We keep losing orders from fabrication shops that weld long work: trailer frames, tanks, crane booms. They buy from our catalogue and have a fitter, not a robot department. I'd like you to design a floor-mounted, six-axis, long-reach welding robot arm for them. It carries 20 kg and reaches 3,160 mm from the base axis to the wrist centre. We'd build about 300 a year.

It has to work all the way round, with no blind sector behind. The first three axes should manage 110°/s, and axes 4, 5 and 6 should manage 200, 300 and 450°/s. Axes 4 and 6 need at least half a turn each way. The wrist must take load moments of 40, 40 and 20 N m on axes 4, 5 and 6. It also has to follow the torch into frames, so keep it within 250 mm wide and 150 mm high. Repeatability should be ±0.1 mm. If power goes, nothing may drop. A fitter must be able to change any one motor without opening another axis.

The arm may weigh 660 kg, and its base, plugs included, must fit on a 900 mm square plinth. It runs from our separate 400 V cabinet, which holds the six drives and the stop circuit. Tools bolt to an ISO 9409-1-50-4-M6 flange. Customers also need 26 signal wires and two 10 mm air lines brought up to the elbow. There'll be spatter, dust and splashes, so make the body IP54 and the wrist IP67.

**Design reasoning**

**Three metres of lever**

The worst case is the arm stretched out level with 20 kg on the flange. I split the reach into a shoulder 250 mm ahead of the base axis, a lower arm of 1,150 mm, and a forearm 1,750 mm long that lies 200 mm above the elbow axis. That gives 250 + 1,150 + √(1,750² + 200²) = 3,161 mm. The 40 N m allowed at the wrist puts the load's centre up to 0.20 m beyond the wrist centre, so the payload alone asks 20 × 9.81 × 3.11 = 610 N m of axis 2. With the arm's own weight I estimate 3,200 N m there and 900 N m on axis 3.

A gas spring could share that load. To carry half of it on a 200 mm lever it would have to push 1,600 / 0.2 = 8 kN, and spring and brackets would add mass to an arm that has none to spare. Motor and reducer alone are enough: a 4.4 kW motor gives 28 N m × 159 × 0.83 = 3,700 N m through a cycloidal reducer rated at 4,900. Axis 3 gets 11.5 × 156 × 0.8 = 1,430 N m from a 3 kW motor.

The lower arm is held on one side only. It runs from 210 to 350 mm beside the middle plane, and the base motor's side reaches 184 mm, so the arm swings back past it with 26 mm to spare. An arm in the middle plane, forked round the shoulder, would hit that motor when it leans back.

Base, turntable and lower arm are iron: grey for the base, ductile for the two that carry the bending. From the elbow outward the castings are A356 aluminium, because each kilogram there hangs far from axis 2. At 300 a year, sand casting with cores suits these hollow shapes. It asks for draft, about 1° on most walls, and about 4 mm of stock on the faces to be milled. Brackets are laser-cut sheet, and shafts, gear blanks and hubs are turned.

**Two drives for a thin wrist**

Axes 5 and 6 could have their motors in the wrist. A 60 mm servomotor is 208 mm long and its reducer 52 mm, so in line they take 260 mm, more than the whole width allowed. Laid along the forearm they would fit, but their leads would then twist with axis 4.

So all three wrist motors stand on the rear face of the elbow's gear room, between 112 mm ahead of axis 3 and 118 mm behind it, where they hardly load it with the forearm level. Two nested shafts run down the forearm, a 25 mm tube for axis 5 and a 12 mm rod for axis 6. Mitre gears turn each drive sideways, and a toothed belt outside each cheek takes it to the tilt axis.

The strain wave reducers, 50 to 1, sit at the far end on purpose. Axis 6's rated 33 N m is only 0.66 N m in the rod. Over 1,465 mm that winds it up by 0.34°, which the reducer cuts to 0.007° at the flange. The price is coupling: turning axis 4 moves 5 and 6, and 5 moves 6, so the controller must correct for both.

Axis 4 has a 1 kW motor, spur gears and a hollow reducer, which lets the shafts through. It gives 4 × 79.9 × 0.75 = 240 N m.

**Leads through the base, and a stop past half a turn**

A motor on the base axis would block the leads. I set it 150 mm aside and drive a hollow reducer through gears of 25 and 95 teeth. A fixed tube with a 50 mm plastic liner then takes the 42 mm bundle through the middle. About 1.05 m of it lies free below, so half a turn twists it by 170° a metre.

From the deck a 30 mm conduit takes the arm's leads in a loop to the lower arm. They climb inside it without a conduit, and a second one arches over the elbow. The wrist motors' leads go to a plug box there, and the customer's wires and air lines end on a bracket. No cable enters the forearm.

A fixed stop would cost the base axis its own width and leave a blind sector. Instead a dog under the turntable tips a steel lever over until its toe stands on the base, and is stopped there, at 182° either way. I estimate a runaway at 2.4 kJ. The lever's neck is meant to bend and absorb it, after which the lever is replaced. That needs a test.

The spur gears are 16MnCr5, hobbed and case hardened, with the flanks left unground because we have no gear grinder. Each base gear is therefore cut 0.15 mm thin, which gives 0.30 mm of backlash. At full reach that is 0.30 / 118.75 / 35.61 × 3,161 = 0.22 mm of lost motion when axis 1 reverses, and the reducer adds its own.

**Building it and getting back in**

The reducer and centre gear go into the upturned turntable, and that unit is joined to the base on a turnover stand. The shoulder drive and lower arm follow, then the elbow with its reducers. The nested shafts go in from the front, and the forearm slides over them. The wrist closes last, with its belts under side covers. Then the harness is pulled in.

Every motor leaves with its own pinion. The tightest are axes 5 and 6, where a 48 mm pinion passes a 50 mm pilot bore. The plug box stays on its bracket with its glands while the lid is off. Two backup cells under the battery lid can be changed one at a time, so the encoders keep their turn counts.

**Against the brief**

Payload and reach: met, with 3,200 N m asked of 3,700 and 3,161 mm. Speeds: the motors can turn fast enough, for 130, 125, 124, 224, 350 and 540°/s where 110, 110, 110, 200, 300 and 450 are asked. Axis 2 turns its motor at 125 / 6 × 159 = 3,300 rpm, below its 4,500 limit. But the main motors hold rated torque only to 1,500 rpm, so long fast moves at full stretch can overheat them. Lifting the stretched arm at 110°/s takes 3,200 × 1.92 / 0.83 = 7,400 W from a 4.4 kW motor. Even short strokes aren't shown until its torque at that speed, and its heat over a working cycle, are worked out before release.

Travel: met, with ±180° on the base axis and ±210° on axes 4 and 6. Wrist moments: met, with ratings of 240, 51 and 33 N m against 40, 40 and 20. Axis 5 also lifts about 3 N m of its own weight. Wrist size: met, 220 of 250 mm across the covers and 131 of 150 mm high with the hand in line.

Holding without power: met. The brakes close when power goes, and axis 2's holds 44 × 159 = 7,000 N m against 3,200. Axis 3's holds 16 × 156 = 2,500 against 900, and the wrist's hold 320, 133 and 95 against 40, 43 and 20. Motor changes: met on axes 1 to 3, missed on 4 to 6. The arm must be propped first, since each brake leaves with its motor. A forgotten prop would drop it, so axes 2 and 3 need locking pins, to be sized for 3,200 and 900 N m, and a guard over each motor's screws that opens only with its pin in. The tool comes off before a wrist motor. The three wrist motors share one gear room, so taking one off uncovers the others' gears, but none of those has to come out. To keep it shut, each pinion needs sealed bearings of its own and a coupling to its motor, which lengthens the elbow. Plinth: met, 780 mm from the front feet to the ends of the plugs and 563 mm across, on 900. The 400 V supply, tool flange, signal wires and air lines: met, with 400 V motors, four M6 threads on a 50 mm circle round a 31.5 mm recess, 26-pin sockets at base and elbow, and two 10 mm lines.

Mass: missed. My link estimates add up to 196 + 220 + 180 + 65 + 45 + 4 = 710 kg, 8% over. Most of it is the iron in the base, turntable and lower arm, which I keep for stiffness. At least 710 − 660 = 50 kg must come out of their walls, plus whatever the locking pins, guards and longer elbow add, and the stiffness left has to be worked out.

Repeatability: to be tested, with each point approached from the same side, as ISO 9283 defines it. Approaching a point from one side hides the backlash, and reversing the base axis does not. IP54 and IP67: to be tested. O-rings, lip seals and gaskets close the joints, and spacers set the gaskets' squeeze. The weakest place is under the far wrist cover, where only 2.2 mm of gasket seals beside two of the screws. If it leaks, cover and cheek need a wider rim.

I haven't put any of these changes into the model below. The locking pins with their guards, the sealed pinions and the lighter castings hold up its release, the pins first.

design.py (build123d, millimetres) builds the pieces and their assembly, and ends with product, the parts list, where each made piece names the folder of its shop programs. Its other words: bodies: what moves as one, the first standing still; joins: how the copies of a body hold; joints: a tree, each at 0 in the pose drawn; stops: copies that meet at the end of a range; couples: gears, screws, belts and cables; followers: pushed along until they touch; cables: drawn only; order: each copy with the way it comes from, and how far; show: about six seconds of the product at work; stands: false if it is held, hung or bolted down; mounted: what a wall, door or bench holds; pushed: stays until it is moved on; yearly: how many are made in a year; spec: the ratings, loads, sizes and flows of such a product; drives: what moves each axis; tools: tool points with their payload; tolerances: datums, sizes and fits that matter, by piece. Part 1 of 5:

FILE: design.py
"""Six-axis long-reach welding robot: 20 kg at 3160 mm."""

import math
from collections import namedtuple
from functools import cache

from build123d import *


# ---------------------------------------------------------------- Axes
SHOULDER_X, SHOULDER_Z = 250, 620  # J2 from J1 and from the floor
ARM_LENGTH = 1150  # J2 to J3
ELBOW_RISE = 200  # J3 to J4
FOREARM_LENGTH = 1750  # J3 to the wrist centre
HAND_LENGTH = 125  # wrist centre to the flange face
J1_ZERO, J2_ZERO, J3_ZERO = 261, -26, 162  # the ways that the zero holes look
ELBOW_Z = SHOULDER_Z + ARM_LENGTH
FOREARM_Z = ELBOW_Z + ELBOW_RISE
WRIST_X = SHOULDER_X + FOREARM_LENGTH

# ---------------------------------------------------------------- Shop standards
STOCK, DRAFT = 4, 1.2  # machining stock on castings; draft in degrees
EDGE_BREAK = 0.3  # round the milled faces of castings; cut by the programs, and not drawn
PORT, DRAIN_PORT = 9.728, 16.662  # ISO 7-1 Rp 1/8 and Rp 3/8, for taper plugs that go in with thread sealant
PITCH = {3: 0.5, 4: 0.7, 5: 0.8, 6: 1, 8: 1.25, 10: 1.5, 12: 1.75, 16: 2, 20: 1.5, PORT: 0.907, DRAIN_PORT: 1.337}
TAP_DRILL = {3: 2.5, 4: 3.3, 5: 4.2, 6: 5, 8: 6.8, 10: 8.5, 12: 10.2, 16: 14, 20: 18.5, PORT: 8.6, DRAIN_PORT: 15}
CLEAR = {3: 3.4, 4: 4.5, 5: 5.5, 6: 6.6, 8: 9, 10: 11, 12: 13.5, 16: 17.5}
HEAD = {3: (5.5, 2.5), 4: (7, 3), 5: (8.5, 4), 6: (10, 5), 8: (13, 6), 10: (16, 8), 12: (18, 10), 16: (24, 14)}  # ISO 4762: head, key
BEARINGS = {"6000": (10, 26, 8), "63001": (12, 28, 12), "6800": (10, 19, 5), "6005": (25, 47, 12), "61907": (35, 55, 10), "6011": (55, 90, 18), "61811": (55, 72, 9), "61817": (85, 110, 13)}
KEYS = {10: (3, 3, 1.8), 14: (5, 5, 3), 16: (5, 5, 3), 24: (8, 7, 4), 25: (8, 5, 3.1), 35: (10, 8, 5), 38: (10, 6, 3)}  # DIN 6885 by shaft: width, height, depth in the shaft; the low form on hollow shafts
WASHERS = {4: (4.3, 6, 1.6), 5: (5.3, 10, 1.6), 6: (6.4, 12, 1.6)}  # two spacers, and ISO 7089
GASKET = 2  # NBR sheet; a washer in each hole stops the squeeze at 20%
DOWELS = {4: 10, 6: 20, 8: 20, 12: 30}  # ISO 2338: length by diameter
# The gears' flanks stay as hardened. A mesh has room for their growth and runout: J1's closes at 0.41 of radial error and the others at 0.25, where 0.25 and 0.13 are the most to expect.
BACKLASH = 0.06  # of the module, off each gear's teeth, since the shop has no gear grinder
PLAY, GLUE_GAP = 0.05, 0.03  # of a pilot in its bore; for retaining compound
SLOT_PLAY, SLOT_TRAVEL = 0.03, 1  # of a dowel across its slot, and along it either way
RING_FIT, SMALL_FIT = 0.03, 0.01  # interference of a large and a small bearing in its seat; journals are k5, drawn at their nominal size

# Machined features. "at" is the finished face, with z out of the metal.
Seat = namedtuple("Seat", "at face steps rise", defaults=(STOCK + 1,))  # faced to a diameter, then bored: (diameter, depth, lead-in)
Flat = namedtuple("Flat", "at length width corner rise", defaults=(10, STOCK + 1))  # a faced pad
Drilled = namedtuple("Drilled", "at spots d depth spot rise", defaults=(0, 0))  # spot: counterbore or spot face, from rise above the face
Reamed = namedtuple("Reamed", "at spots d depth beyond", defaults=(1,))  # beyond: how far the drill goes past the reamer
Slotted = namedtuple("Slotted", "at ends width depth")  # ends: the centres of its round ends
Tapped = namedtuple("Tapped", "at spots size depth through", defaults=(0,))  # through: how deep the tap drill goes from the face, where it goes on past the thread
Collar = namedtuple("Collar", "at inner outer rise")  # a ring that is faced round a tube
Teeth = namedtuple("Teeth", "module count start end")

UP, DOWN, FRONT, REAR, NEAR, FAR = (0, 0, 1), (0, 0, -1), (1, 0, 0), (-1, 0, 0), (0, -1, 0), (0, 1, 0)


def face(origin, way):
    """A face through origin that looks that way; its x points forward, or upward on a face that looks along the arm."""
    return Plane(origin, x_dir=UP if way[0] else FRONT, z_dir=way)


def polar(r, angle):
    return r * math.cos(math.radians(angle)), r * math.sin(math.radians(angle))


def circle(pcd, count, start=0):
    return [polar(pcd / 2, start + k * 360 / count) for k in range(count)]


def corners(length, width):
    return [(a * length / 2, b * width / 2) for a, b in ((1, 1), (-1, 1), (-1, -1), (1, -1))]


def zero_holes(centre, axis, way, r, *aside, depth=9):
    """Parallel holes, r out from a joint's axis and so far aside. Those of its two links lie apart along the way that it turns, so that a gauge's pins enter them all only at its zero"""
    return Reamed(Plane(Vector(centre) + Vector(way) * r, x_dir=Vector(axis).cross(Vector(way)), z_dir=way), [(a, 0) for a in aside], 6, depth, 0.2)


def level(angle):
    return (*polar(1, angle), 0)


def upright(angle):
    """A way in the arm's plane, so far up from straight ahead."""
    x, z = polar(1, angle)
    return x, 0, z


def dowel_hole(at, x, y, d, spare=1):
    """Takes half of the dowel that clocks a flange"""
    return Reamed(at, [(x, y)], d, DOWELS[d] / 2 + spare)


def dowel_slot(at, x, y, d, centre=(0, 0)):
    """Takes the free half of a dowel. It points at the pilot or the dowel that centres the piece, so its own dowel only clocks it"""
    u, v = polar(SLOT_TRAVEL, math.degrees(math.atan2(y - centre[1], x - centre[0])))
    return Slotted(at, [(x - u, y - v), (x + u, y + v)], d + SLOT_PLAY, DOWELS[d] / 2 + 1)


def groups(start, *rings):
    """Three groups of screws, between the crankshafts of a cycloidal reducer."""
    return [polar(r, start + third + a) for third in (0, 120, 240) for r, angles in rings for a in angles]


# ---------------------------------------------------------------- Bought drives
Motor = namedtuple("Motor", "side pilot pcd screw flange length cap_d cap shaft_d shaft shoulder end_screw plug_d plug_at plug_out")
MOTOR_180 = Motor(180, 114.3, 200, 12, 20, 262, 100, 46, 35, 79, 12, 12, 42, 180, 76)
MOTOR_130 = Motor(130, 110, 145, 8, 14, 262, 90, 40, 24, 55, 7, 8, 34, 190, 40)
MOTOR_90 = Motor(90, 80, 100, 6, 10, 194, 88, 36, 16, 55, 4, 5, 14, 160, 8)
MOTOR_60 = Motor(60, 50, 70, 5, 8, 172, 56, 36, 14, 30, 4, 5, 14, 146, 8)

# Reducers stand on their seat face, with the output toward +z. Grease passes the hollow ones by their crankshafts' holes.
Reducer = namedtuple("Reducer", "flange_d flange pilot back body out_d out bore case_holes case_screw out_holes out_screw out_depth out_ring pin cranks", defaults=((),))
J1_UNIT = Reducer(440, 30, 380, 25, 78, 340, 90, 110, circle(410, 16, 11.25), 12, groups(0, (145, (-40, -24, -8, 8, 24, 40))), 16, 28, 250, (*polar(145, 60), 12), [(x, y, 30) for x, y in circle(200, 3, 60)])
J2_UNIT = Reducer(325, 30, 284, 43, 85, 250, 95, 61, circle(300, 24, 7.5), 12, groups(90, (110, (-24, -8, 8, 24)), (81, (-11, 11))), 16, 28, 110, (*polar(110, 150), 12))
J3_UNIT = Reducer(238, 25, 202, 15, 85, 180, 95, 45, circle(220, 16, 11.25), 10, groups(10, (78, (-17, 0, 17)), (56, (-12, 12))), 12, 22, 82, (*polar(78, 70), 12))
J4_UNIT = Reducer(222, 18, 176, 23, 35, 150, 45, 56, circle(200, 8, 22.5), 10, groups(0, (60, (-36, -12, 12, 36))), 10, 18, 96, (*polar(60, 60), 8), [(x, y, 10) for x, y in circle(80, 3, 60)])
J5_UNIT = Reducer(107, 14, 86, 17, 0, 62, 26, 30, circle(96, 10), 5, circle(40, 8, 22.5), 6, 10, 53, (20, 0, 4))
J6_UNIT = Reducer(93, 20, 72, 14, 28, 56, 35, 28, circle(82, 8, 22.5), 5, circle(32, 8, 22.5), 6, 10, None, (-24.5, 0, 4))
J1_RATIO, J2_RATIO, J3_RATIO, J4_RATIO, WRIST_RATIO = 35.61, 159, 156, 32.54, 50

# ---------------------------------------------------------------- Base
BASE_D, BASE_WAIST_D, BASE_NECK_D, BASE_WAIST, BASE_HEIGHT = 476, 467, 464, 258, 300
BASE_ROOM_D, BASE_PLATE = 442, 30
FOOT_REACH, FOOT_R, FOOT_HEIGHT = 305, 66, 50
RIB_SPACING, RIB_THICKNESS, RIB_TOP, RIB_REACH = 132, 20, 190, 276
BOX_REAR, BOX_WIDTH, BOX_HEIGHT, BOX_WALL = -400, 300, 162, 12
TOWER_X, TOWER_LENGTH, TOWER_WIDTH, TOWER_TOP = -341, 92, 144, 245
LID_HEIGHT, LID_FLANGE, PLATE_THICKNESS, LID_GAP, PLATE_GAP = 26, 8, 6, WASHERS[5][2], WASHERS[6][2]
FLOOR_COVER_D, FLOOR_COVER, FLOOR_RECESS = 430, 2, 9
DECK_BOTTOM = 305
CARRIER_Z = DECK_BOTTOM - J1_UNIT.out
TUBE_D, TUBE_BORE, TUBE_COLLAR, TUBE_TOP = 70, 60, 78, 421
LINER_BORE, LINER_SEAT, LINER_COLLAR, LINER_DROP = 50, (61, 20), (69, 4), 10  # a plastic liner keeps the leads off the steel
# The bung stands on a shoulder in the deck, and a gland is screwed down on it: squeezed by 18%, it closes on each lead and keeps splashes out of the base
BUNG_D, BUNG_ROOM, BUNG_LENGTH, BUNG_BITE, GLAND_BORE, GLAND_THICKNESS, GLAND_SCREWS = 58, 18, 22, 0.4, 48, 12, [(0, -41), (0, 41)]
BUNG_HOLES = {"J1 power": (12.5, -9.5), "J2 power": (14, 7), "J1 encoder": (3, -18.5), "J2 encoder": (6.5, 18), "deck earth": (-5, -20), "air 1": (-13.5, 11.5), "air 2": (-1, 9.5), "wrist power": (-8, -3.5),
              "J3 power": (-18.5, 1), "user": (2.5, -1), "wrist encoder": (-13.5, -14), "J3 encoder": (0, -9.5), "elbow earth": (-17.5, -7.5), "arm earth": (-6, -13.5)}  # with webs of 2.5 or more
CONDUIT_LEADS = {"air 1": (-4, 6.7, 10), "air 2": (5.9, 5.1, 10), "wrist power": (-0.3, -2.2, 9), "J3 power": (-8.8, -1, 8), "user": (8.9, -2.9, 7), "wrist encoder": (-3.6, -9.2, 6),  # x, y and diameter
                 "J3 encoder": (6.1, -8.4, 5), "elbow earth": (-8.2, -7.1, 4), "arm earth": (1.5, -8.5, 4)}
DECK_LEADS, CONDUIT_X = {"J1 power": (12, -7, 14), "J2 power": (12, 7, 14), "J1 encoder": (2, -15.5, 7), "J2 encoder": (2, 15.5, 7), "deck earth": (-6, -16, 4)}, -7
TUBE_LEADS = DECK_LEADS | {lead: (CONDUIT_X + x, y, d) for lead, (x, y, d) in CONDUIT_LEADS.items()}
HARNESS_D, TRUNK_D, GRIP = 30, 42, 0.3  # the conduit; all the leads in the base; how far a clamp's ribs bite
CLAMP_LENGTH, CLAMP_WIDTH, CLAMP_HEIGHT, CLAMP_SCREWS = 71, 30, 58, 52  # DIN 3015 size 5
TRUNK_PAD = Plane((*polar(145, 300), 160), x_dir=(*polar(1, 300), 0), z_dir=DOWN)
DOG_X, DOG_D, DOG_LENGTH, DOG_SPIGOT, DOG_SCREW_Z = 268, 44, 48, (30, 24), 30
# The dog tips the stop lever over until a toe stands on the floor of its slot, and meets it again at 182 degrees of J1 either way. A runaway at full reach, load and speed (2.4 kJ with the rotor)
# bends the lever's neck, which yields from 37 kN and stops it in 44 mm at under 90 kN; the horn keeps the dog from riding over. The neck takes 3.7 kJ, and a bent lever is renewed
STOP_Z, STOP_FLOOR, STOP_TOP, STOP_LEAN, STOP_WIDTH, STOP_SLOT = 176, 148, 235, 31, 164, 46.5
LEVER_THICKNESS, LEVER_EYE_R, LEVER_TOE, LEVER_TOE_R, LEVER_NECK, LEVER_HORN = 40, 25, 60, 10, [(27, 46, -12), (17, 100, -8)], (28, 118, 5)
STOP_PIN, STOP_PIN_X, STOP_PLAY = (25, 160), -385, 0.3
COLLAR_D, COLLAR_WIDTH, COLLAR_SCREW_X = 45, 15, 17  # the stop pin is a push fit, so that it can be drawn; two clamp collars against the battery tower's inner walls hold it
DRAIN_ANGLE, DRAIN_Z, DRAIN_R, SUMP = 208, 199, 110, (240, 3)  # J1's old grease leaves under the reducer, between two of its screws
BOARD_LENGTH, BOARD_WIDTH, BOARD, BOARD_SPACER = 100, 54, 1.6, 8
BOARD_HOLES, BATTERY_PLUG_X, HOLDER_X, HOLDER_Y, TOWER_ROOM = corners(92, 46), 43, 17, 10, BOARD_WIDTH + 10
HOLDER_PEGS = [(HOLDER_X - x, side * HOLDER_Y + y, 2.64) for side in (1, -1) for x, y in ((2.75, -6), (49.25, 6))]  # Keystone 2460 holders for AA cells

BASE_SOLE = Flat(face((-55, 0, 0), DOWN), 760, 640)
BASE_RECESS = Seat(face((0, 0, 0), DOWN), 0, [(FLOOR_COVER_D + 2, FLOOR_RECESS, 0)])
FLOOR_THREADS = Tapped(face((0, 0, FLOOR_RECESS), DOWN), circle(410, 6, 30), 5, 10)
CARRIER_HOLES = Drilled(face((0, 0, CARRIER_Z - BASE_PLATE), DOWN), J1_UNIT.out_holes, CLEAR[16], BASE_PLATE + 4, 26, 3)
BASE_RIM = Seat(face((0, 0, BASE_HEIGHT), UP), BASE_NECK_D + 16, [])
CARRIER_SEAT = Seat(face((0, 0, CARRIER_Z + 8), UP), 0, [(J1_UNIT.out_d, 8, 1), (SUMP[0], 8 + SUMP[1], 0), (TUBE_COLLAR + 1, 13, 0), (TUBE_D, BASE_PLATE + 12, 1)])
ANCHORS = [Vector(FOOT_REACH + 20, side * 27).rotate(Axis.Z, a) for a in (45, 135, 225, 315) for side in (1, -1)]
ANCHOR_HOLES = Drilled(face((0, 0, FOOT_HEIGHT - 2), UP), [(p.X, p.Y) for p in ANCHORS], 22, FOOT_HEIGHT, 40, 3)
BASE_DOWELS = Reamed(face((0, 0, 0), DOWN), circle(704, 2, 45), 16, 24)
BASE_EYES = Tapped(face((0, 0, FOOT_HEIGHT), UP), circle(566, 4, 45), 16, 30)  # four eye bolts lift the base, or the folded robot
CARRIER_DOWEL = dowel_slot(face((0, 0, CARRIER_Z), UP), J1_UNIT.pin[0], -J1_UNIT.pin[1], J1_UNIT.pin[2])
DRAIN_WELL = Drilled(face((0, 0, CARRIER_Z - SUMP[1]), UP), [polar(DRAIN_R, DRAIN_ANGLE)], 10, CARRIER_Z - SUMP[1] - DRAIN_Z)
DRAIN = Tapped(Plane((*polar(BASE_D / 2 - 3, DRAIN_ANGLE), DRAIN_Z), x_dir=UP, z_dir=level(DRAIN_ANGLE)), [(0, 0)], DRAIN_PORT, 14, BASE_D / 2 + 5 - DRAIN_R)
STOP_PIN_HOLE = Reamed(face((STOP_PIN_X - 2, 0, STOP_Z), REAR), [(0, 0)], STOP_PIN[0], STOP_PIN[1] + 10)
TRUNK_THREADS = Tapped(TRUNK_PAD, [(-CLAMP_SCREWS / 2, 0), (CLAMP_SCREWS / 2, 0)], 6, 14)
BASE_EARTH = Tapped(face((-130, 0, 172), DOWN), [(0, 0)], 6, 12)
BASE_EARTH_FACE = Seat(BASE_EARTH.at, 30, [], 3)
BASE_ZERO = zero_holes((0, 0, 283), UP, level(J1_ZERO), BASE_NECK_D / 2 - 2, -37, 37, depth=12)
TOWER_FACE = Flat(face((TOWER_X, 0, TOWER_TOP), UP), TOWER_LENGTH + 10, TOWER_WIDTH + 10)
LID_THREADS = Tapped(TOWER_FACE.at, corners(68, 122), 5, 12)
BOX_FACE = Flat(face((BOX_REAR, 0, BOX_HEIGHT / 2), REAR), BOX_HEIGHT + 24, BOX_WIDTH + 30, 10, 6)
PLATE_THREADS = Tapped(BOX_FACE.at, corners(132, 272) + corners(132, 92), 6, 12)
WINDOW_HEIGHT, WINDOW_WIDTH = 104, 240
HEAVY_SPOTS, USER_SPOT, AIR_SPOTS, EARTH_SPOT = [(0, 70), (0, 5)], (22, -78), [(-28, -52), (-28, -94)], (36, -36)
HEAVY_HOLES, USER_HOLES = corners(103, 32), corners(31, 31)  # size 16B bulkhead housing; shell size 28 socket
HEAVY_LENGTH, HEAVY_CUTOUT, USER_D, UNION_THREAD, LUG_LENGTH = 90, (82, 35), 29, 20, 20

# ---------------------------------------------------------------- Turntable
DECK_LOW_D, DECK_D, DECK_WIDEST, DECK_TOP, DECK_WALL = 488, 538, 430, 436, 14
J1_PINION_TEETH, J1_GEAR_TEETH = Teeth(2.5, 25, 52, 82), Teeth(2.5, 95, 0, 25)
J1_MOTOR_ANGLE, J1_MOTOR_Z, J1_GEAR_Z = 219, 450, 370
J1_MOTOR_XY = polar(J1_GEAR_TEETH.module * (J1_GEAR_TEETH.count + J1_PINION_TEETH.count) / 2, J1_MOTOR_ANGLE)
J1_BEARING_Z, J1_SUN_BEARING_Z, J1_SEAL, J1_FLOAT = 398, 290, (TUBE_D, 85, 8), 1  # the lower bearing locates the sun, is pressed at both rings and so has C3 clearance; the upper one slides in the deck
J1_CARRIER_BORE = 102  # a sleeve passes up it, and backs the lower bearing's inner ring while the sun is pressed in
J1_GEAR_HOLES, J1_GEAR_RECESS, J1_GEAR_WEB = circle(168, 6), 186, 15
SEAT_Y = -165  # the faces that carry the J2 and J3 reducers
SHOULDER_R, SHOULDER_FAR, J2_MOTOR_Y, CUP_D = 166, 32, -60, 306
SHOULDER_OUTLINE = [(SHOULDER_X, SHOULDER_Z, SHOULDER_R), (88, 462, 48), (222, 348, 30), (280, 408, 46)]
J2_BUFFER_R, J2_BUFFER_ANGLES, J2_LUG_ANGLES = 200, (208, 284), (104, 122)
BUFFER_D, BUFFER_LENGTH, BUFFER_WEB = 44, 36, 15
ABUTMENT_R, ABUTMENT_HEIGHT, J2_ABUTMENTS = 15, 32, ((298, 110), (181, 130))  # a lug crushes each buffer against a cast bar, and the screw only keeps it in place; way and length of the bars
HARNESS_PAD, HARNESS_Z, SHEET = (12, -268, 402), 457, 6
SHOULDER_WINDOW = (254, 384, 22)
DECK_CLAMPS = (-26, 50)

DECK_SEAT = Seat(face((0, 0, DECK_BOTTOM), DOWN), 0, [(J1_UNIT.pilot, J1_UNIT.back + 2, 1)])
DECK_FACE = Seat(DECK_SEAT.at, 2 * (DOG_X + 32), [], 7)
DECK_THREADS = Tapped(DECK_SEAT.at, J1_UNIT.case_holes, 12, 24)
DOG_SEAT = Seat(face((DOG_X, 0, DECK_BOTTOM), DOWN), 0, [(DOG_SPIGOT[0], DOG_SPIGOT[1] + 1, 0.5)], 0.5)
DOG_THREAD = Tapped(DOG_SEAT.at.offset(-DOG_SPIGOT[1] - 1), [(0, 0)], 16, 29)
DECK_BEARING_SEAT = Seat(face((0, 0, J1_BEARING_Z + 1), DOWN), 150, [(BEARINGS["61817"][1], 12 + J1_FLOAT, 1), (100, 13 + J1_FLOAT, 0), (J1_SEAL[1], 22 + J1_FLOAT, 0.5), (TUBE_D + 2, 27 + J1_FLOAT, 0), (GLAND_BORE, 35 + J1_FLOAT, 1)])
J1_MOTOR_SEAT = Seat(face((*J1_MOTOR_XY, J1_MOTOR_Z), UP), 256, [(MOTOR_180.pilot, 6, 0.5), (76, 44, 0)], 9)
GLAND_FACE = Flat(face((0, 0, J1_MOTOR_Z), UP), 68, 110, 20, 8)
BUNG_SEAT, GLAND_THREADS = Seat(GLAND_FACE.at, 0, [(BUNG_D, BUNG_ROOM, 1)], 0.5), Tapped(GLAND_FACE.at, GLAND_SCREWS, 6, 15)
BUNG_Z = J1_MOTOR_Z - BUNG_ROOM
J1_MOTOR_THREADS = Tapped(J1_MOTOR_SEAT.at, circle(MOTOR_180.pcd, 4, 45), 12, 18)
J2_SEAT = Seat(face((SHOULDER_X, SEAT_Y, SHOULDER_Z), NEAR), 346, [(J2_UNIT.pilot, J2_UNIT.back + 2, 1)])
J2_THREADS = Tapped(J2_SEAT.at, J2_UNIT.case_holes, 12, 24)
J2_BUFFER_SPOTS = [polar(J2_BUFFER_R, a) for a in J2_BUFFER_ANGLES]
J2_BUFFER_SEATS = [Seat(face((SHOULDER_X + x, SEAT_Y, SHOULDER_Z + z), NEAR), BUFFER_D, [], ABUTMENT_HEIGHT + 1) for x, z in J2_BUFFER_SPOTS]
J2_BUFFER_THREADS = Tapped(J2_SEAT.at, J2_BUFFER_SPOTS, 8, 23)
J2_MOTOR_SEAT = Seat(face((SHOULDER_X, J2_MOTOR_Y, SHOULDER_Z), FAR), 244, [(MOTOR_180.pilot, 20, 0.5)])
J2_MOTOR_THREADS = Tapped(J2_MOTOR_SEAT.at, circle(MOTOR_180.pcd, 4, 45), 12, 18)
HARNESS_FACE = Flat(face(HARNESS_PAD, NEAR), 130, 60)
HARNESS_THREADS = Tapped(HARNESS_FACE.at, [(-25, 0), (25, 0)], 8, 12)
DECK_PLUG_SEAT = Seat(face((-100, -228, 362), NEAR), 22, [], 20)
DECK_PLUG_THREAD = Tapped(DECK_PLUG_SEAT.at, [(0, 0)], 10, 17, 32)
DECK_PORTS = [Tapped(face((-60, 190, DECK_TOP - 2), UP), [(0, 0)], PORT, 11, 15), Tapped(face((SHOULDER_X, -95, SHOULDER_Z + SHOULDER_R - 1), UP), [(0, 0)], PORT, 16, 20)]  # J1's vent and J2's grease outlet
DECK_EARTH = Tapped(face((-8, -94, J1_MOTOR_Z), UP), [(0, 0)], 6, 12)
DECK_ZEROS = [zero_holes((0, 0, 320), UP, level(J1_ZERO), 250, 0), zero_holes((SHOULDER_X, -150, SHOULDER_Z), NEAR, upright(J2_ZERO), SHOULDER_R - 2.5, -130)]

# ---------------------------------------------------------------- Lower arm: x along it, y to the rear, z outward from its parting
ARM_Y, ARM_INNER, ARM_OUTER, ARM_WALL = -245, 35, 105, 10
ARM_HUB_R, ARM_HEAD_R = 168, 132
ARM_SIDES = [(230, 115, 142), (480, 91, 137), (700, 86, 136), (950, 100, 134)]  # along, half width to the front and to the rear
ARM_FLOOR, ARM_SEAT = 50, ARM_Y - SEAT_Y + J2_UNIT.out
ARM_POCKETS = [[(0, 0, 127), (118, 0, 82)], [(ARM_LENGTH, 0, 98), (ARM_LENGTH - 115, 4, 68)]]
ARM_ROOM_ENDS, ARM_CLAMPS = (174, 1012), (148, 1040)
J3_BUFFER_R, J3_BUFFER_ANGLES, J3_LUG_ANGLES, LUG_HEIGHT = 150, (34, 1), (216, 264), 34

ARM_SEATS = [Seat(face((x, 0, -ARM_INNER + 2), DOWN), 0, [(unit.pilot + 8, ARM_INNER + ARM_SEAT - 9, 0), (unit.out_d, ARM_INNER + ARM_SEAT - 2, 1)]) for x, unit in ((0, J2_UNIT), (ARM_LENGTH, J3_UNIT))]
ARM_HOLES = [Drilled(face((x, 0, ARM_FLOOR - 8), UP), [(b, -a) for a, b in unit.out_holes], CLEAR[unit.out_screw], 32, HEAD[unit.out_screw][0] + 2, 12) for x, unit in ((0, J2_UNIT), (ARM_LENGTH, J3_UNIT))]
PAD_DEPTH = 2  # a milled pad round each group of screws
ARM_PADS = [[(holes.at.origin.X + holes.spots[first + k][0], holes.spots[first + k][1], holes.spot / 2 + 1) for k in rim] for holes, rim in zip(ARM_HOLES, ((0, 1, 2, 3, 5, 4), (0, 1, 2, 4, 3))) for first in range(0, len(holes.spots), len(rim))]
ARM_CLAMP_FACES = [Flat(face((x, 0, ARM_FLOOR), UP), CLAMP_WIDTH + 4, CLAMP_LENGTH + 14) for x in ARM_CLAMPS]
ARM_CLAMP_THREADS = Tapped(face((0, 0, ARM_FLOOR), UP), [(x, side * CLAMP_SCREWS / 2) for x in ARM_CLAMPS for side in (1, -1)], 6, 14)
ARM_PLUG_SEATS = [Seat(face((x, 0, ARM_FLOOR), UP), 22, []) for x in (0, ARM_LENGTH)]
ARM_PLUG_THREADS = Tapped(face((0, 0, ARM_FLOOR), UP), [(0, 0), (ARM_LENGTH, 0)], 10, 12, 26)
ARM_DOWELS = [dowel_slot(face((x, 0, ARM_SEAT), DOWN), unit.pin[1], unit.pin[0], unit.pin[2]) for x, unit in ((0, J2_UNIT), (ARM_LENGTH, J3_UNIT))]
ARM_EARTH = Tapped(face((ARM_LENGTH - 58, -48, ARM_FLOOR), UP), [(0, 0)], 6, 12)
ARM_EARTH_FACE = Flat(Plane(ARM_EARTH.at.origin - (10, 0, 0)), 44, 22)
ARM_EYE = Tapped(face((ARM_LENGTH + ARM_HEAD_R, 0, 35), FRONT), [(0, 0)], 12, 22)  # an eye bolt holds the arm upright while it is fitted
ARM_ZEROS = [zero_holes((0, 0, 0), UP, level(J2_ZERO - 90), ARM_HUB_R, 0), zero_holes((ARM_LENGTH, 0, 0), UP, level(J3_ZERO - 90), ARM_HEAD_R - 1, 23)]

# ---------------------------------------------------------------- Elbow: from the J3 axis
ELBOW_OUTLINE = [(0, -8, 133), (186, 87, 38), (0, -8, 133), (-86, 78, 25)]
ELBOW_FAR, J3_MOTOR_Y, ELBOW_CUP_D = 14, -95, 238
ELBOW_BOSS, BOSS_NEAR, BOSS_FAR = [(-106, -96, 18), (-80, -96, 18), (-106, -62, 18)], 30, 10
GEARBOX_D, GEARBOX_REAR, GEARBOX_FRONT, GEARBOX_WALL, MOTOR_PLATE = 250, 130, 280, 12, 18
KEEL, KEEL_NEAR, KEEL_FAR = [(150, 14, 22), (250, 92, 26), (156, 112, 24)], 64, 40  # a keel and a gusset spread the forearm's moment from the gearbox into the web
GUSSET_X, GUSSET_LENGTH, GUSSET_FOOT, ROOT_RELIEF = 170, 92, (-94, 150, 14), (116, 122, 15)  # a cast groove rounds the corner between them, and the milled face runs out into it
CROWN_X, CROWN_R, CROWN_ANGLE, EYE_X = 238, 129, 42, 160
J4_PINION_TEETH, J4_GEAR_TEETH = Teeth(1.5, 22, 50, 65.5), Teeth(1.5, 54, 0, 16)
J5_PINION_TEETH, J5_GEAR_TEETH = Teeth(1.5, 30, 35, 49), Teeth(1.5, 42, 0, 12)  # each pinion passes its motor's pilot bore
J6_PINION_TEETH, J6_GEAR_TEETH = Teeth(1.5, 30, 19, 34), Teeth(1.5, 30, 0, 10)
J4_GEAR_X, J5_GEAR_X, J6_GEAR_X, J4_BEARING_X = 163, 148, 132, 194
J4_GEAR_LENGTH, J4_SUN_D, J4_PILOT_X = 82, 38, 312  # gear and sun run in a clamped 6011, and in a 61907 that slides in the reducer's carrier
RETAINER_BORE, RETAINER_D, RETAINER, RETAINER_NIP = 82, 120, 4, 0.05
WRIST_DRIVES = [(MOTOR_90, 0, J4_PINION_TEETH, J4_GEAR_TEETH), (MOTOR_60, 120, J5_PINION_TEETH, J5_GEAR_TEETH), (MOTOR_60, 233, J6_PINION_TEETH, J6_GEAR_TEETH)]
WRIST_MOTOR_SPOTS = [polar(gear.module * (gear.count + pinion.count) / 2, angle) for _, angle, pinion, gear in WRIST_DRIVES]
MOTOR_PLATE_OUTLINE = [(88, 46, 20), (-52, 84, 20), (-52, -84, 20), (88, -46, 20)]
PLATE_GROOVE, GROOVE_SECTION = [(*spot, r) for spot, r in zip(WRIST_MOTOR_SPOTS, (44, 38.25, 38.25))], (2.5, 1.5)  # for a 2 mm O-ring round all three pinions
PLUG_BRACKET_Y, PLUG_BOX_SPOT, PLUG_BOX = -104, (52, 232), (104, 126, 45)
PLUG_BLOCK_HOLES, LEAD_HOLES, BOX_GAP = [(-26, -14), (26, -14)], [(-16, 28, 28), (-16, -41, 22)], WASHERS[5][2]
LEADS = [[(-3, -7, 7), (-3, 6, 6), (5, -5, 6), (6, 3, 6)], [(4, -2, 6), (-4, -2, 6)]]  # in the grommet of each hole
SERVICE_WIDTH, SERVICE_HEIGHT, SERVICE_Y, SERVICE_ROW, SERVICE_SPOTS = 120, 76, 32, 50, (-40, 0, 40)
SERVICE_NOTCH = (20, 18, 3)  # length, height and corner: the bracket stands on a cast flank, so its foot and bend end behind the turning hub
PLUG_BOX_HOLES, PLUG_BOX_FEET, FOOT_THICKNESS = corners(84, 106), [(-36, 5), (36, 5)], 8  # the box stays on its feet, with its glands and its earth, while the lid is off

J3_SEAT = Seat(face((0, SEAT_Y, 0), NEAR), 250, [(J3_UNIT.pilot, J3_UNIT.back + 2, 1)])
J3_THREADS = Tapped(J3_SEAT.at, J3_UNIT.case_holes, 10, 22)
J3_BUFFER_SPOTS = [polar(J3_BUFFER_R, a) for a in J3_BUFFER_ANGLES]
J3_BUFFER_SEATS = [Seat(face((x, SEAT_Y, z), NEAR), BUFFER_D, [], ABUTMENT_HEIGHT + 1) for x, z in J3_BUFFER_SPOTS]
J3_BUFFER_THREADS = Tapped(J3_SEAT.at, J3_BUFFER_SPOTS, 8, 23)
J3_MOTOR_SEAT = Seat(face((0, J3_MOTOR_Y, 0), FAR), 176, [(MOTOR_130.pilot, 27, 0.5)])
J3_MOTOR_THREADS = Tapped(J3_MOTOR_SEAT.at, circle(MOTOR_130.pcd, 4, 45), 8, 18)
J4_SEAT = Seat(face((GEARBOX_FRONT, 0, ELBOW_RISE), FRONT), 290, [(J4_UNIT.pilot, J4_UNIT.back + 2, 1)], 9)
J4_THREADS = Tapped(J4_SEAT.at, J4_UNIT.case_holes, 10, 20)
J4_BEARING_SEAT = Seat(face((J4_BEARING_X + 18 - RETAINER_NIP, 0, ELBOW_RISE), FRONT), 136, [(90 - RING_FIT, 18 - RETAINER_NIP, 1), (86, 25, 0)])
RETAINER_THREADS = Tapped(J4_BEARING_SEAT.at, circle(106, 4, 45), 5, 14)
GEARBOX_FACE = Flat(face((GEARBOX_REAR, 0, ELBOW_RISE + 44), REAR), 234, 380, 31.5, 9)
GEARBOX_THREADS = Tapped(face((GEARBOX_REAR, 0, ELBOW_RISE), REAR), [(up, side * y) for up, y in ((-56, 91), (22, 72), (88, 54)) for side in (1, -1)], 6, 12)
GEARBOX_DOWELS = Reamed(GEARBOX_THREADS.at, [(55, 63), (55, -63)], 6, 10)
CROWN = [Plane(Pos(CROWN_X, 0, ELBOW_RISE) * Rot(a, 0, 0) * Pos(0, 0, CROWN_R)) for a in (CROWN_ANGLE, 0, -CROWN_ANGLE)]
CROWN_FACE = Flat(CROWN[1], 100, 100)
CROWN_THREADS = [Tapped(at, [(-CLAMP_SCREWS / 2, 0), (CLAMP_SCREWS / 2, 0)], 6, 13) for at in CROWN]
CROWN_EARTH = Tapped(CROWN[1], [(-24, 28)], 6, 12)
GEARBOX_PORTS = [Tapped(Plane(Pos(x, 0, ELBOW_RISE) * Rot(a, 0, 0) * Pos(0, 0, GEARBOX_D / 2)), [(0, 0)], PORT, 19, 23) for x, a in ((169, -90), (227, -90), (169, 60))]  # grease in for the gears, in for J4, and out for the gears
EYE_SEAT = Seat(face((EYE_X, 0, ELBOW_RISE + 160), UP), 50, [], 7)
EYE_THREAD = Tapped(EYE_SEAT.at, [(0, 0)], 16, 28)
SHELF = Flat(face((45, -132, 120), UP), 130, 74, 10, 7)
SHELF_THREADS = Tapped(SHELF.at, [(-40, -6), (-3, -6)], 8, 12)
VALVE_SEAT = Seat(face((-88, -128, 98), UP), 34, [], 12)
VALVE_THREAD = Tapped(VALVE_SEAT.at, [(0, 0)], 10, 14, 74)
ELBOW_ZEROS = [zero_holes((0, -150, 0), NEAR, upright(J3_ZERO), 128, -42), zero_holes((GEARBOX_FRONT - 12, 0, ELBOW_RISE), FRONT, FAR, GEARBOX_D / 2 - 1, -22)]
BRACKET_EARTH, BOX_EARTH = (18, 36), Tapped(face((26, -38, 18), UP), [(0, 0)], 6, 12)  # both inside the plug box

# ---------------------------------------------------------------- Forearm: z along it
HUB_X = GEARBOX_FRONT + J4_UNIT.out
HUB_D, HUB_RIM, HUB_SPIGOT, HUB_PLATE, OUTER_SEAL = 256, 14, 186, 25, (25, 40, 7)
ROOT_D, NOSE_D, FOREARM_TUBE, FOREARM_WALL, FLANGE = 213, 185, 681, 7, 18
FOREARM_PADS, PAD_HEIGHT = (615, 661), 106
NOSE_PILOT, NOSE_FLANGE_D, SPIGOT_PLAY = 140, 182, 0.15
TUBE_ROOT_D, TUBE_END_D, TUBE_WALL, TUBE_CORE = 120, 111, 6, (38, 28)
WRIST_REAR, WRIST_PILOT, WRIST_SPIGOT = -207, 64, 14
WRIST_TUBE_X = HUB_X + HUB_RIM + FOREARM_TUBE
WRIST_TUBE = FOREARM_LENGTH + WRIST_REAR - WRIST_TUBE_X
WRIST_FLANGE, WRIST_HOLES, WRIST_FLARE = (116, 138), corners(76, 110), 75

HUB_HOLES = Drilled(face((0, 0, HUB_PLATE), UP), J4_UNIT.out_holes, CLEAR[10], HUB_PLATE + 1)
HUB_THREADS = Tapped(face((0, 0, HUB_RIM), UP), circle(234, 12, 15), 8, 15)
ROOT_HOLES = Drilled(face((0, 0, FLANGE - 1), UP), HUB_THREADS.spots, CLEAR[8], FLANGE)
ROOT_COLLAR = Collar(ROOT_HOLES.at, ROOT_D + 6, HUB_D + 4, 8)
NOSE_THREADS = Tapped(face((0, 0, FOREARM_TUBE), UP), circle(160, 8, 22.5), 8, 18)
PAD_FACE = Flat(face((PAD_HEIGHT, 0, sum(FOREARM_PADS) / 2), FRONT), 90, 100)
PAD_THREADS = Tapped(PAD_FACE.at, corners(FOREARM_PADS[1] - FOREARM_PADS[0], 26), 6, 10)
NOSE_HOLES = Drilled(face((0, 0, FLANGE - 1), UP), NOSE_THREADS.spots, CLEAR[8], FLANGE)
NOSE_COLLAR = Collar(NOSE_HOLES.at, 144, NOSE_FLANGE_D + 4, 8)
TUBE_END_HOLES = Drilled(face((0, 0, WRIST_TUBE - FLANGE + 3), DOWN), WRIST_HOLES, CLEAR[8], FLANGE)
TUBE_SCALLOPS = [Flat(face((1.2 * x, y - math.copysign(7.5, y), WRIST_TUBE - FLANGE + 3 - 32), NEAR if y < 0 else FAR), 38, 64, 5, 26) for x, y in WRIST_HOLES]
HUB_SLOT, HUB_DOWEL = dowel_slot(face((0, 0, 0), DOWN), J4_UNIT.pin[0], -J4_UNIT.pin[1], J4_UNIT.pin[2]), dowel_hole(HUB_THREADS.at, 117, 0, 8, 0)
FOREARM_DOWELS = [dowel_hole(face((0, 0, 0), DOWN), *HUB_DOWEL.spots[0], 8), dowel_hole(NOSE_THREADS.at, 80, 0, 8, 0)]
TUBE_DOWELS = [dowel_hole(face((0, 0, 0), DOWN), *FOREARM_DOWELS[1].spots[0], 8), dowel_hole(face((0, 0, WRIST_TUBE), UP), 0, -58, 8, 0)]
HUB_WELL = Drilled(face((0, 0, 0), DOWN), [(-42, 0)], 8, 7)  # J4's old grease leaves through the hub, beyond the reducer
HUB_DRAIN = Tapped(face((-HUB_D / 2, 0, 6), REAR), [(0, 0)], PORT, 12, HUB_D / 2 + HUB_WELL.spots[0][0])
HUB_ZERO = zero_holes((0, 0, -25), UP, NEAR, HUB_D / 2 - 1, 22)

# ---------------------------------------------------------------- Wrist: from its centre
CROSS_X = -140  # the cross shafts: a 405 mm belt on two pulleys of 24 teeth and an idler
IDLER, IDLER_FOOT, IDLER_BASE, ECCENTRICITY = (CROSS_X / 2, 16), 7, 16, 2.5  # turned on its screw, the idler takes up 403.7 to 406.5 of belt
IDLER_SCREW, IDLER_TOP = (IDLER[0] + ECCENTRICITY, IDLER[1]), IDLER_FOOT + BEARINGS["63001"][2]
FORK_R, FORK_GAP, NEAR_CHEEK, FAR_SHIFT, NOSE_R = 65.5, 105, 68, 23, 41
WAIST, WAIST_R = 52, 240  # half the wrist's height at the cross shafts, and the blend from there to the flange
FAR_CHEEK = NEAR_CHEEK + FAR_SHIFT
SMALL_MITRE, BIG_MITRE = Teeth(1.5, 20, 12, 30), Teeth(2, 24, 20, 30 + FAR_SHIFT)  # front and back face from the apex
SHIM = 0.5  # DIN 988 behind each mitre, picked from 0.1 to 1 to set its mesh
JOURNAL_D, OUTER_D, OUTER_BORE, INNER_D = 10, 25, 15, 12
FLOAT = 1.5  # both shafts are located at the wrist; their other bearings slide so far either way, as the forearm warms and as the lengths add up
OUTER_START = J5_GEAR_X - 3 - FLOAT
SHAFT_END = FOREARM_LENGTH + CROSS_X - SMALL_MITRE.end
OUTER_LENGTH = SHAFT_END - OUTER_START
INNER_START = J6_GEAR_X + 0.5
INNER_LENGTH = FOREARM_LENGTH + CROSS_X - SMALL_MITRE.start - 0.5 - INNER_START
OUTER_JOINT, INNER_JOINT, COUPLING_D, COUPLING, INNER_SPIGOT = 841.5, 800, 40, 60, (8, 18)  # each shaft in two lengths, for the lathe
OUTER_KEYS, OUTER_KEY, SMALL_KEY = (13.5, OUTER_JOINT - 14, OUTER_JOINT + 14, OUTER_LENGTH - 15), 12, 10
CIRCLIP, CIRCLIP_GROOVE = 1.2, (23.9, 1.3)  # DIN 471, 25 mm
OUTER_BEARING, INNER_BEARING = BEARINGS["6005"][2], BEARINGS["6800"][2]
# The outer shaft's bearings are bonded on seats that leave room for the compound, and each lies between circlips, a gear or the coupling.
OUTER_SEATS = [x - OUTER_START for x in (J4_GEAR_X, WRIST_TUBE_X - 5, WRIST_TUBE_X + WRIST_TUBE + WRIST_SPIGOT - OUTER_BEARING, HUB_X + HUB_PLATE - OUTER_BEARING)]
CIRCLIP_SPOTS = (J5_GEAR_X - OUTER_START - CIRCLIP, OUTER_SEATS[2] - CIRCLIP, OUTER_SEATS[3] - CIRCLIP, OUTER_SEATS[3] + OUTER_BEARING, OUTER_SEATS[1] + OUTER_BEARING)
SNAP_RING, SNAP_GROOVE, SNAP_DEPTH = (1, 1.75), (19.8, 1.1), 2.5  # SB 19, in front of the bearing that locates the inner shaft
INNER_KEYS, CROSS_KEYS = (6, INNER_LENGTH - 8), (21, 80)
PIN, PIN_Z = (3, 10), INNER_JOINT - INNER_SPIGOT[1] / 2  # the spigot slides in with retaining compound, and a spring pin draws the two holes into line; it bears 25 N m, and the motor gives 5.7
NEEDLE_D, NEEDLE_FIT, NEEDLE_WIDTH, NEEDLE_DEPTH = 16, 0.04, 14, 150  # a needle bearing so deep in each end of each tube; its drawn cup is oversize until it is pressed in
# The outer shaft runs in four bearings and the inner one in six; the pair whirls first at about 7000 rpm, half as fast again as J6's top speed.
CARTRIDGE_D, CARTRIDGE_FLANGE_D, CARTRIDGE_END, CARTRIDGE_HOLES = 55, 74, NEAR_CHEEK + 4, circle(65, 4)
CARTRIDGE_RING_Z, SMALL_GROOVE = 60, (1.5, 2.65)  # depth and width for a 2 mm O-ring
CROSS_SEAL, TILT_SEAL = (14, 24, 7), (CARTRIDGE_D, 72, 8)
PULLEY_TEETH, PULLEY_D, PULLEY_FLANGE_D, PULLEY_LENGTH, PULLEY_WASHER, BELT_WIDTH = 24, 37.05, 43, 15, 1.5, 9  # HTD 5M, ISO 13050
GROOVE_R, GROOVE_DEPTH, TIP_R, TIP_ANGLE = 1.6, 2.2, 0.5, 6.73  # its groove, with flanks that flare to round tips so far to each side
COVER_OUTLINE, COVER_HEIGHT, COVER_GAP = [(0, 0, 65), (CROSS_X, 0, 50)], 29, WASHERS[4][2]
COVER_ROOM = [(0, 0, 47), (CROSS_X, 0, 38)]
COVER_NOSE = CROSS_X - 44.5
COVER_SPOTS = [(x, side * y) for x, y in ((0, 59.5), (-54, 53), (-108, 47.5)) for side in (1, -1)] + [(COVER_NOSE, 0)]
TILT_R, TILT_WIDTH, NECK_D, NECK_END, J6_SEAT_Z, J5_OUT_Y = 52, 101, 99, 94, -66, 44
TOOL_D, TOOL_SPIGOT, TOOL_RECESS = 88, 63, 31.5  # ISO 9409-1-50-4-M6
TOOL_THICKNESS = HAND_LENGTH + J6_SEAT_Z - J6_UNIT.out
ADAPTER, ADAPTER_PILOT, TOOL_RELIEF, TOOL_PIN = 7, (60, 2), (43, 6.5), (4, 20)  # the reducer's eight screws hold an adapter, and lie under the flange; one dowel clocks all three

NEAR_FACE = Flat(face((-64, -NEAR_CHEEK, 0), NEAR), 320, 170)
FAR_FACE = Flat(face((-64, FAR_CHEEK, 0), FAR), 320, 170)
NEAR_SEATS = [Seat(face((x, -NEAR_CHEEK, 0), NEAR), 0, [(CARTRIDGE_D, depth, 0.5)]) for x, depth in ((0, 20), (CROSS_X, 72))]
FAR_CROSS_SEAT = Seat(face((CROSS_X, FAR_CHEEK, 0), FAR), 0, [(CARTRIDGE_D, 90, 0.5)])
J5_SEAT = Seat(face((0, FAR_CHEEK, 0), FAR), 0, [(J5_UNIT.flange_d + 1, FAR_CHEEK - J5_OUT_Y - J5_UNIT.out, 0), (J5_UNIT.pilot, 42, 0.5)])
J5_THREADS = Tapped(face((0, J5_OUT_Y + J5_UNIT.out, 0), FAR), J5_UNIT.case_holes, 5, 12.5, 14)  # drilled short, to stay blind in the cheek; 2.2 diameters are engaged, and the screws are tightened to 7 N m, under two thirds of what strips the casting
NEAR_THREADS = Tapped(face((0, -NEAR_CHEEK, 0), NEAR), [IDLER_SCREW] + [(x + a, b) for x in (0, CROSS_X) for a, b in CARTRIDGE_HOLES], 4, 10.5)
NEAR_COVER_THREADS = Tapped(NEAR_THREADS.at, COVER_SPOTS, 4, 8.5)  # they stay blind where the draft thins the cheek
FAR_THREADS = Tapped(face((0, FAR_CHEEK, 0), FAR), [*COVER_SPOTS, IDLER_SCREW] + [(CROSS_X + a, b) for a, b in CARTRIDGE_HOLES], 4, 10.5)
WRIST_SEAT = Seat(face((WRIST_REAR, 0, 0), REAR), 240, [(WRIST_PILOT, WRIST_SPIGOT + 2, 2.8)], 7)  # the chamfer holds an O-ring
WRIST_THREADS = Tapped(WRIST_SEAT.at, WRIST_HOLES, 8, 18)
WRIST_DOWEL = dowel_hole(WRIST_SEAT.at, 0, -TUBE_DOWELS[1].spots[0][1], 8)
WRIST_PORTS = [Tapped(face((-186, 0, 57), UP), [(0, 0)], PORT, 13, 30), Tapped(Plane(Vector(CROSS_X, 10, 0) + Vector(upright(-60)) * NOSE_R, x_dir=FAR, z_dir=upright(-60)), [(0, 0)], PORT, 14, 17)]  # grease in and out
WRIST_ZERO = zero_holes((0, 59, 0), NEAR, FRONT, FORK_R - 0.5, 11, depth=8)

TILT_BEARING_SEAT = Seat(face((0, -TILT_WIDTH / 2, 0), NEAR), 112, [(TILT_SEAL[1] - RING_FIT, 17.5, 0.5)], 7)
TILT_DRIVE_SEAT = Seat(face((0, TILT_WIDTH / 2, 0), FAR), 112, [(J5_UNIT.out_d, TILT_WIDTH / 2 - J5_OUT_Y, 0.5)], 7)
TILT_HOLES = Drilled(face((0, J5_OUT_Y - 8, 0), NEAR), J5_UNIT.out_holes, CLEAR[6], 10, 11, 3)
TILT_DATUM = Reamed(face((0, J5_OUT_Y - 10, 0), NEAR), [(0, 0)], 25, 11)  # cut with the bearing seat; the pilot opposite is set true to it
TILT_DOWEL = dowel_hole(face((0, J5_OUT_Y, 0), FAR), *J5_UNIT.pin, 0)
TILT_PORTS = [Tapped(face((0, 0, TILT_R), UP), [(0, 0)], PORT, 11, 14), Tapped(face((-NECK_D / 2, 0, -42), REAR), [(0, 0)], PORT, 13, 25)]  # grease in and out

TILT_ZEROS = [zero_holes((0, 41, 0), NEAR, FRONT, TILT_R, -9, depth=8), zero_holes((0, 0, -60), UP, FRONT, NECK_D / 2, 8, depth=7)]
J6_SEAT = Seat(face((0, 0, -NECK_END), DOWN), 112, [(J6_UNIT.flange_d + 0.4, NECK_END + J6_SEAT_Z, 0), (J6_UNIT.pilot, NECK_END + J6_SEAT_Z + J6_UNIT.back + 1, 0.5)], 7)
J6_THREADS = Tapped(face((0, 0, J6_SEAT_Z), DOWN), J6_UNIT.case_holes, J6_UNIT.case_screw, 12)
TOOL_FACE = face((0, 0, TOOL_THICKNESS), UP)
TOOL_THREADS = Tapped(TOOL_FACE, circle(50, 4, 45), 6, 9)
TOOL_DOWEL = Reamed(TOOL_FACE, [(25, 0)], 6, 8)
ADAPTER_HOLES = Drilled(face((0, 0, ADAPTER), UP), J6_UNIT.out_holes, CLEAR[6], ADAPTER + 1)
ADAPTER_THREADS = Tapped(ADAPTER_HOLES.at, circle(75, 6, 30), 5, ADAPTER + 5, ADAPTER + 8)
ADAPTER_DOWEL = Reamed(face((0, 0, 0), DOWN), [J6_UNIT.pin[:2]], TOOL_PIN[0], ADAPTER + ADAPTER_PILOT[1] + 1)
ADAPTER_POSITION = 0.02  # of its pilot bore and its dowel's hole, which are finished in one set-up so that both go on the reducer together
TOOL_PIN_SLOT = Slotted(face((0, 0, ADAPTER + ADAPTER_PILOT[1] + 0.5), DOWN), [(J6_UNIT.pin[0] - SLOT_TRAVEL, 0), (-TOOL_RELIEF[0] / 2, 0)], TOOL_PIN[0] + SLOT_PLAY, 6.5)  # runs out into the relief
TOOL_HOLES = Drilled(face((0, 0, ADAPTER + 5.5), UP), ADAPTER_THREADS.spots, CLEAR[5], 6.5, 9, 6)
TOOL_ZERO = zero_holes((0, 0, 1), UP, FRONT, TOOL_D / 2, 8, depth=8)


# ---------------------------------------------------------------- Features, each added to the part being built
def chamfered(profile):
    """The corners of a turned profile (diameter, z), with those that give a third size chamfered."""
    points = []
    for before, (d, z, *size), after in zip(profile[-1:] + profile[:-1], profile, profile[1:] + profile[:1]):
        if not size or not size[0]:
            points.append((d, z))
            continue
        for other in (before, after):
            share = size[0] / math.hypot((other[0] - d) / 2, other[1] - z)
            points.append((d + (other[0] - d) * share, z + (other[1] - z) * share))
    return points


def turn(profile, at=Plane.XY, mode=Mode.ADD, cast=False):
    """Revolves (diameter, z) corners about the z of at; a third size is a chamfer, or on a casting a radius."""
    with BuildSketch(Plane(at.origin, x_dir=at.x_dir, z_dir=-at.y_dir), mode=Mode.PRIVATE) as section:
        Polygon(*[(p[0] / 2, p[1]) for p in (profile if cast else chamfered(profile))], align=None)
        for d, z, *size in profile if cast else []:
            if size:
                fillet(section.vertices().sort_by_distance((d / 2, z, 0))[0], size[0])
    revolve(section.sketch, Axis(at.origin, at.z_dir), mode=mode)


def ring(bore, d, start, end, edge=0):
    return [(bore, start), (d, start, edge), (d, end, edge), (bore, end)]


def string_ways(circles):
    """The angle at which a string leaves each circle (x, y, r) for the next, anticlockwise."""
    return [math.degrees(math.atan2(b[1] - a[1], b[0] - a[0]) - math.acos((a[2] - b[2]) / math.dist(a[:2], b[:2]))) for a, b in zip(circles, circles[1:] + circles[:1])]


def hull(circles, inset=0):
    """The outline that a string takes round circles; one of negative radius presses it in from outside."""
    ways = string_ways(circles)
    on = lambda c, angle: Vector(c[0], c[1]) + Vector(*polar(c[2] - inset, angle))
    edges = []
    for k, (c, following) in enumerate(zip(circles, circles[1:] + circles[:1])):
        sweep = (ways[k] - ways[k - 1]) % math.copysign(360, c[2])
        edges += [Edge.make_three_point_arc(on(c, ways[k] - sweep), on(c, ways[k] - sweep / 2), on(c, ways[k])), Edge.make_line(on(c, ways[k]), on(following, ways[k]))]
    return Face(Wire(edges))


def oblong(length, width, r, x=0, y=0):
    return [(x + a, y + b, r) for a, b in corners(length - 2 * r, width - 2 * r)]


def prism(circles, at, height, mode=Mode.ADD):
    extrude(at * hull(circles), height, dir=at.z_dir, mode=mode)


def drawn(circles, at, height, edge=0, draft=DRAFT):
    """A cast body that rises from the parting at, with draft, and its top edge rounded."""
    with BuildPart(mode=Mode.PRIVATE) as body:
        extrude(hull(circles), height, taper=draft)
        if edge:
            fillet(body.faces().sort_by(Axis.Z)[-1].edges(), edge)
    return at * body.part


def drawn_both(circles, at, up, down, edge_up=0, edge_down=0):
    return drawn(circles, at, up, edge_up) + drawn([(x, -y, r) for x, y, r in circles[::-1]], Plane(at.origin, x_dir=at.x_dir, z_dir=-at.z_dir), down, edge_down)


def leaning(parting, length, width, x=0, y=0):
    """A box whose walls lean in from the parting: what is cut to it has draft on its flat ends."""
    with BuildPart(mode=Mode.PRIVATE) as box:
        for way in (1, -1):
            extrude(parting * Pos(x, y) * Face.make_rect(length, width), 320, dir=parting.z_dir * way, taper=0.9)
    return box.part


def ream_drill(hole):
    return hole.d - (0.2 if hole.d < 13 else 0.5)


def hole_profile(hole):
    point = lambda d, depth: [(d, -depth), (0, -depth - 0.3 * d)]
    if isinstance(hole, Tapped):
        core = TAP_DRILL[hole.size]
        return [(0, 0), (hole.size, 0), (hole.size, -hole.depth), (core, -hole.depth), *point(core, hole.through or hole.depth + 3 * PITCH[hole.size])]
    if isinstance(hole, Reamed):
        return [(0, 0), (hole.d, 0), (hole.d, -hole.depth), (ream_drill(hole), -hole.depth), *point(ream_drill(hole), hole.depth + hole.beyond)]
    mouth = [(0, hole.rise), (hole.spot, hole.rise), (hole.spot, 0)] if hole.spot else [(0, 0)]
    return [*mouth, (hole.d, 0), *point(hole.d, hole.depth)]


def seat_profile(seat):
    profile = [(0, seat.rise), *([(seat.face, seat.rise), (seat.face, 0)] if seat.face else [(seat.steps[0][0] + 2 * seat.steps[0][2], seat.rise)])]
    top = 0
    for d, depth, lead in seat.steps:
        profile += [(d + 2 * lead, -top), (d, -top - lead), (d, -depth)] if lead else [(d, -top), (d, -depth)]
        top = depth
    return profile + [(0, -top)]


def machine(*features):
    """Cuts seats, flats, slots and holes."""
    for feature in features:
        if isinstance(feature, Seat):
            turn(seat_profile(feature), feature.at, Mode.SUBTRACT)
        elif isinstance(feature, Collar):
            turn(ring(feature.inner, feature.outer, 0, feature.rise), feature.at, Mode.SUBTRACT)
        elif isinstance(feature, Flat):
            prism(oblong(feature.length, feature.width, feature.corner), feature.at, feature.rise, Mode.SUBTRACT)
        elif isinstance(feature, Slotted):
            prism([(x, y, feature.width / 2) for x, y in feature.ends], feature.at.offset(-feature.depth), feature.depth, Mode.SUBTRACT)
        else:
            with BuildPart(mode=Mode.PRIVATE) as tool:
                turn(hole_profile(feature))
            with Locations(*spots(feature)):
                add(tool.part, mode=Mode.SUBTRACT)


def spots(holes, lift=0):
    return [holes.at.location * Pos(x, y, lift) for x, y in holes.spots]


def tooth_gap(module, count, backlash):
    """One involute gap about +x, for a pressure angle of 20 degrees."""
    pitch = module * count / 2
    base, root, tip = pitch * math.cos(math.radians(20)), pitch - 1.25 * module, pitch + 1.2 * module
    involute = lambda r: math.tan(math.acos(base / r)) - math.acos(base / r)
    half = lambda r: math.degrees((math.pi * module + 2 * backlash) / (4 * pitch) + involute(max(r, base)) - involute(pitch))
    flanks = [[polar(r, side * half(r)) for r in (root + (tip - root) * k / 6 for k in range(7))] for side in (-1, 1)]
    return Face(Wire([Edge.make_spline(flanks[0]), Edge.make_line(flanks[0][-1], flanks[1][-1]), Edge.make_spline(flanks[1][::-1]), Edge.make_line(flanks[1][0], flanks[0][0])]))


def tip_d(teeth):
    return teeth.module * (teeth.count + 2)


def hob(teeth):
    """Spur teeth, one of them on +x."""
    gap = Solid.extrude(Pos(0, 0, teeth.start) * tooth_gap(teeth.module, teeth.count, BACKLASH * teeth.module), (0, 0, teeth.end - teeth.start))
    with PolarLocations(0, teeth.count, 180 / teeth.count):
        add(gap, mode=Mode.SUBTRACT)


def keyway_top(d):
    return d / 2 + KEYS[d][1] - KEYS[d][2] + 0.3


def hub_keyway(d, start, end):
    with Locations((0, 0, start)):
        Box(keyway_top(d), KEYS[d][0], end - start, align=(Align.MIN, Align.CENTER, Align.MIN), mode=Mode.SUBTRACT)


def key_floor(d, z):
    return face((d / 2 - KEYS[d][2], 0, z), FRONT)


def shaft_key(d, z, length, mode):
    """A round-ended key on +x of a shaft, or its keyway."""
    with BuildSketch(key_floor(d, z), mode=Mode.PRIVATE) as outline:
        SlotOverall(length, KEYS[d][0])
    extrude(outline.sketch, KEYS[d][1], mode=mode)


def face_groove(bore, cord, z):
    """For an O-ring in a face at z: 20% of squeeze, three quarters full."""
    turn(ring(bore - 0.3 * cord, bore + 2.3 * cord, z - 0.8 * cord, z), mode=Mode.SUBTRACT)


def pilot_groove(d, z):
    depth, width = SMALL_GROOVE
    turn(ring(d - 2 * depth, d + 1, z - width / 2, z + width / 2), mode=Mode.SUBTRACT)


def pierce(holes, thickness, at=Plane.XY):
    """Round holes (x, y, d) through a sheet."""
    for x, y, d in holes:
        turn(ring(0, d, -1, thickness + 1), Plane(at.location * Pos(x, y)), Mode.SUBTRACT)


# ---------------------------------------------------------------- Base
@cache
def base_skin():
    sole = Plane.XY.offset(-STOCK)
    with BuildPart() as rib:
        with BuildSketch(Plane.XZ):
            Polygon((200, 20), (RIB_REACH + 10, 20), (RIB_REACH, FOOT_HEIGHT), (214, RIB_TOP + 15), (200, RIB_TOP + 15), align=None)
        extrude(amount=RIB_THICKNESS, both=True)
        with BuildSketch(Plane.XY.offset(20)):
            Rectangle(800, RIB_THICKNESS + 4)
        extrude(amount=RIB_TOP, taper=1, mode=Mode.INTERSECT)
        fillet(rib.edges().filter_by(lambda e: e.length > 100 and e.center().X > 210), 7)
    with BuildPart() as skin:
        turn([(0, -STOCK), (BASE_D, -STOCK), (BASE_WAIST_D, BASE_WAIST), (BASE_NECK_D, BASE_WAIST + 2), (BASE_NECK_D - 2, BASE_HEIGHT + STOCK), (0, BASE_HEIGHT + STOCK)])
        with PolarLocations(0, 4, 45):
            add(drawn([(FOOT_REACH, 0, FOOT_R), (150, 95, 40), (150, -95, 40)], sole, FOOT_HEIGHT + STOCK, 8, 2))
            with Locations((0, RIB_SPACING / 2), (0, -RIB_SPACING / 2)):
                add(rib.part)
        box_length = -BOX_REAR + 5.5 - 120
        add(drawn(oblong(box_length, BOX_WIDTH + 6, 12, -120 - box_length / 2), sole, BOX_HEIGHT + STOCK, 5, 1))
        add(drawn(oblong(TOWER_LENGTH, TOWER_WIDTH, 14, TOWER_X), Plane.XY.offset(BOX_HEIGHT - 10), TOWER_TOP + STOCK - BOX_HEIGHT + 10, 0, 1))
        add(drawn(oblong(104, STOP_WIDTH, 12, 12 - DOG_X), Plane.XY.offset(BOX_HEIGHT - 10), STOP_TOP - BOX_HEIGHT + 10, 0, 1))
        add(drawn(oblong(STOP_SLOT, STOP_WIDTH + 24, 6, -DOG_X), face((0, 0, STOP_TOP + 1), DOWN), STOP_TOP + 1 - STOP_FLOOR, 2), mode=Mode.SUBTRACT)
    return skin.part
